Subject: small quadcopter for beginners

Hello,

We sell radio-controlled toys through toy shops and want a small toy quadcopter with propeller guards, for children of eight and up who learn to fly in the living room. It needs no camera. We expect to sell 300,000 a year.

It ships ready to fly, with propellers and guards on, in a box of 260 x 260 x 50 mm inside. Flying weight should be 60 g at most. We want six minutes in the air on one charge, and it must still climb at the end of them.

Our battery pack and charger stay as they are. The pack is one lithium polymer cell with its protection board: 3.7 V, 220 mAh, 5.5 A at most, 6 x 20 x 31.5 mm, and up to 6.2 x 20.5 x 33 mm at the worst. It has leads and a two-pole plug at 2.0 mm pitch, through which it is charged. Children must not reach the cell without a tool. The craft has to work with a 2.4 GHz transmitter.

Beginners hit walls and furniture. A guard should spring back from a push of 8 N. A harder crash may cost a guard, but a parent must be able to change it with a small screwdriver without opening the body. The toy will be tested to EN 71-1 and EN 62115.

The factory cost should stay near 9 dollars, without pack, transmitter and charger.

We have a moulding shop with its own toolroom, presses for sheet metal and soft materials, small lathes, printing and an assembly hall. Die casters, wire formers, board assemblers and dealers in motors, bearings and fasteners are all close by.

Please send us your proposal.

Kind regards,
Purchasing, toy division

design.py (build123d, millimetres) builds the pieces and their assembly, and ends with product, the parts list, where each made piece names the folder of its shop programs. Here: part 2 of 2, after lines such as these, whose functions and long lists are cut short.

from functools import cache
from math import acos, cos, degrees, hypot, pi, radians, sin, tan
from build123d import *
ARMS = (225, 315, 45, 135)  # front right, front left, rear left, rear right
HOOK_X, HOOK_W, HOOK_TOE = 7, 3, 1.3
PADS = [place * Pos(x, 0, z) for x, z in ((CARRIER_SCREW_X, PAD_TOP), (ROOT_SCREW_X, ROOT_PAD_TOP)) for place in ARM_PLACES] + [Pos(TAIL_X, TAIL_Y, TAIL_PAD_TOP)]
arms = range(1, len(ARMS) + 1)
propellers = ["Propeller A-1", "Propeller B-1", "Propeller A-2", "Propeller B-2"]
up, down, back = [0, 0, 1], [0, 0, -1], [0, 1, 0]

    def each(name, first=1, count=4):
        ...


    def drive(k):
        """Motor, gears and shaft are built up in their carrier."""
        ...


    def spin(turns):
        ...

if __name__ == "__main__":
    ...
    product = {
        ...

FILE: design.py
        "order": [
            {"put": ["Lower frame-1"]},
            *[step for k in arms for step in drive(k)],
            {"put": ["Nose LED-1"], "path": [[0, 1.5, 0], [0, 0, 30]]},
            # The power leads are soldered through the board while it is loose; motor and LED leads go on pads on its top once it is screwed down.
            {"group": "board", "steps": [{"put": ["Control board-1"]}, {"put": ["Power socket-1", "Socket red lead-1", "Socket white lead-1"], "from": up, "travel": 10}]},
            {"put": ["@board"], "from": up, "travel": 30},
            {"put": each("Board screw", count=2), "from": up, "travel": 30},
            {"put": ["Upper shell-1"], "from": up, "travel": 30},
            {"put": each("Screw", 5, len(PADS)), "from": down, "travel": 25},
            {"put": propellers, "from": up, "travel": 15},
            {"put": each("Screw"), "from": up, "travel": 12},
            *[{"put": [f"Guard-{k}"], "from": list(Vector(1, 0).rotate(Axis.Z, a)), "travel": 60} for k, a in zip(arms, ARMS)],
            {"put": each("Guard screw"), "from": down, "travel": 25},
            {"group": "battery", "steps": [{"put": ["Battery cover-1"]}, {"put": ["Cell pad-1"], "from": up, "travel": 12},
                                           {"put": ["Cell-1", "Cell red lead-1", "Cell black lead-1", "Cell plug-1", "Plug sleeve-1"], "from": up, "travel": 12}]},
            {"put": ["@battery"], "path": [[0, HOOK_TOE + 0.05, 0], [0, 0, -30]]},
            {"put": ["Cover screw-1"], "from": down, "travel": 20},
        ],
        "show": [{"light": True, "seconds": 0.5}, {"move": spin(1), "seconds": 1.5}, {"move": spin(9), "seconds": 4, "steady": True}],
        "spec": {"volts": 3.7, "watts": 8.6, "run_hours": 0.1, "grams": 68},
    }
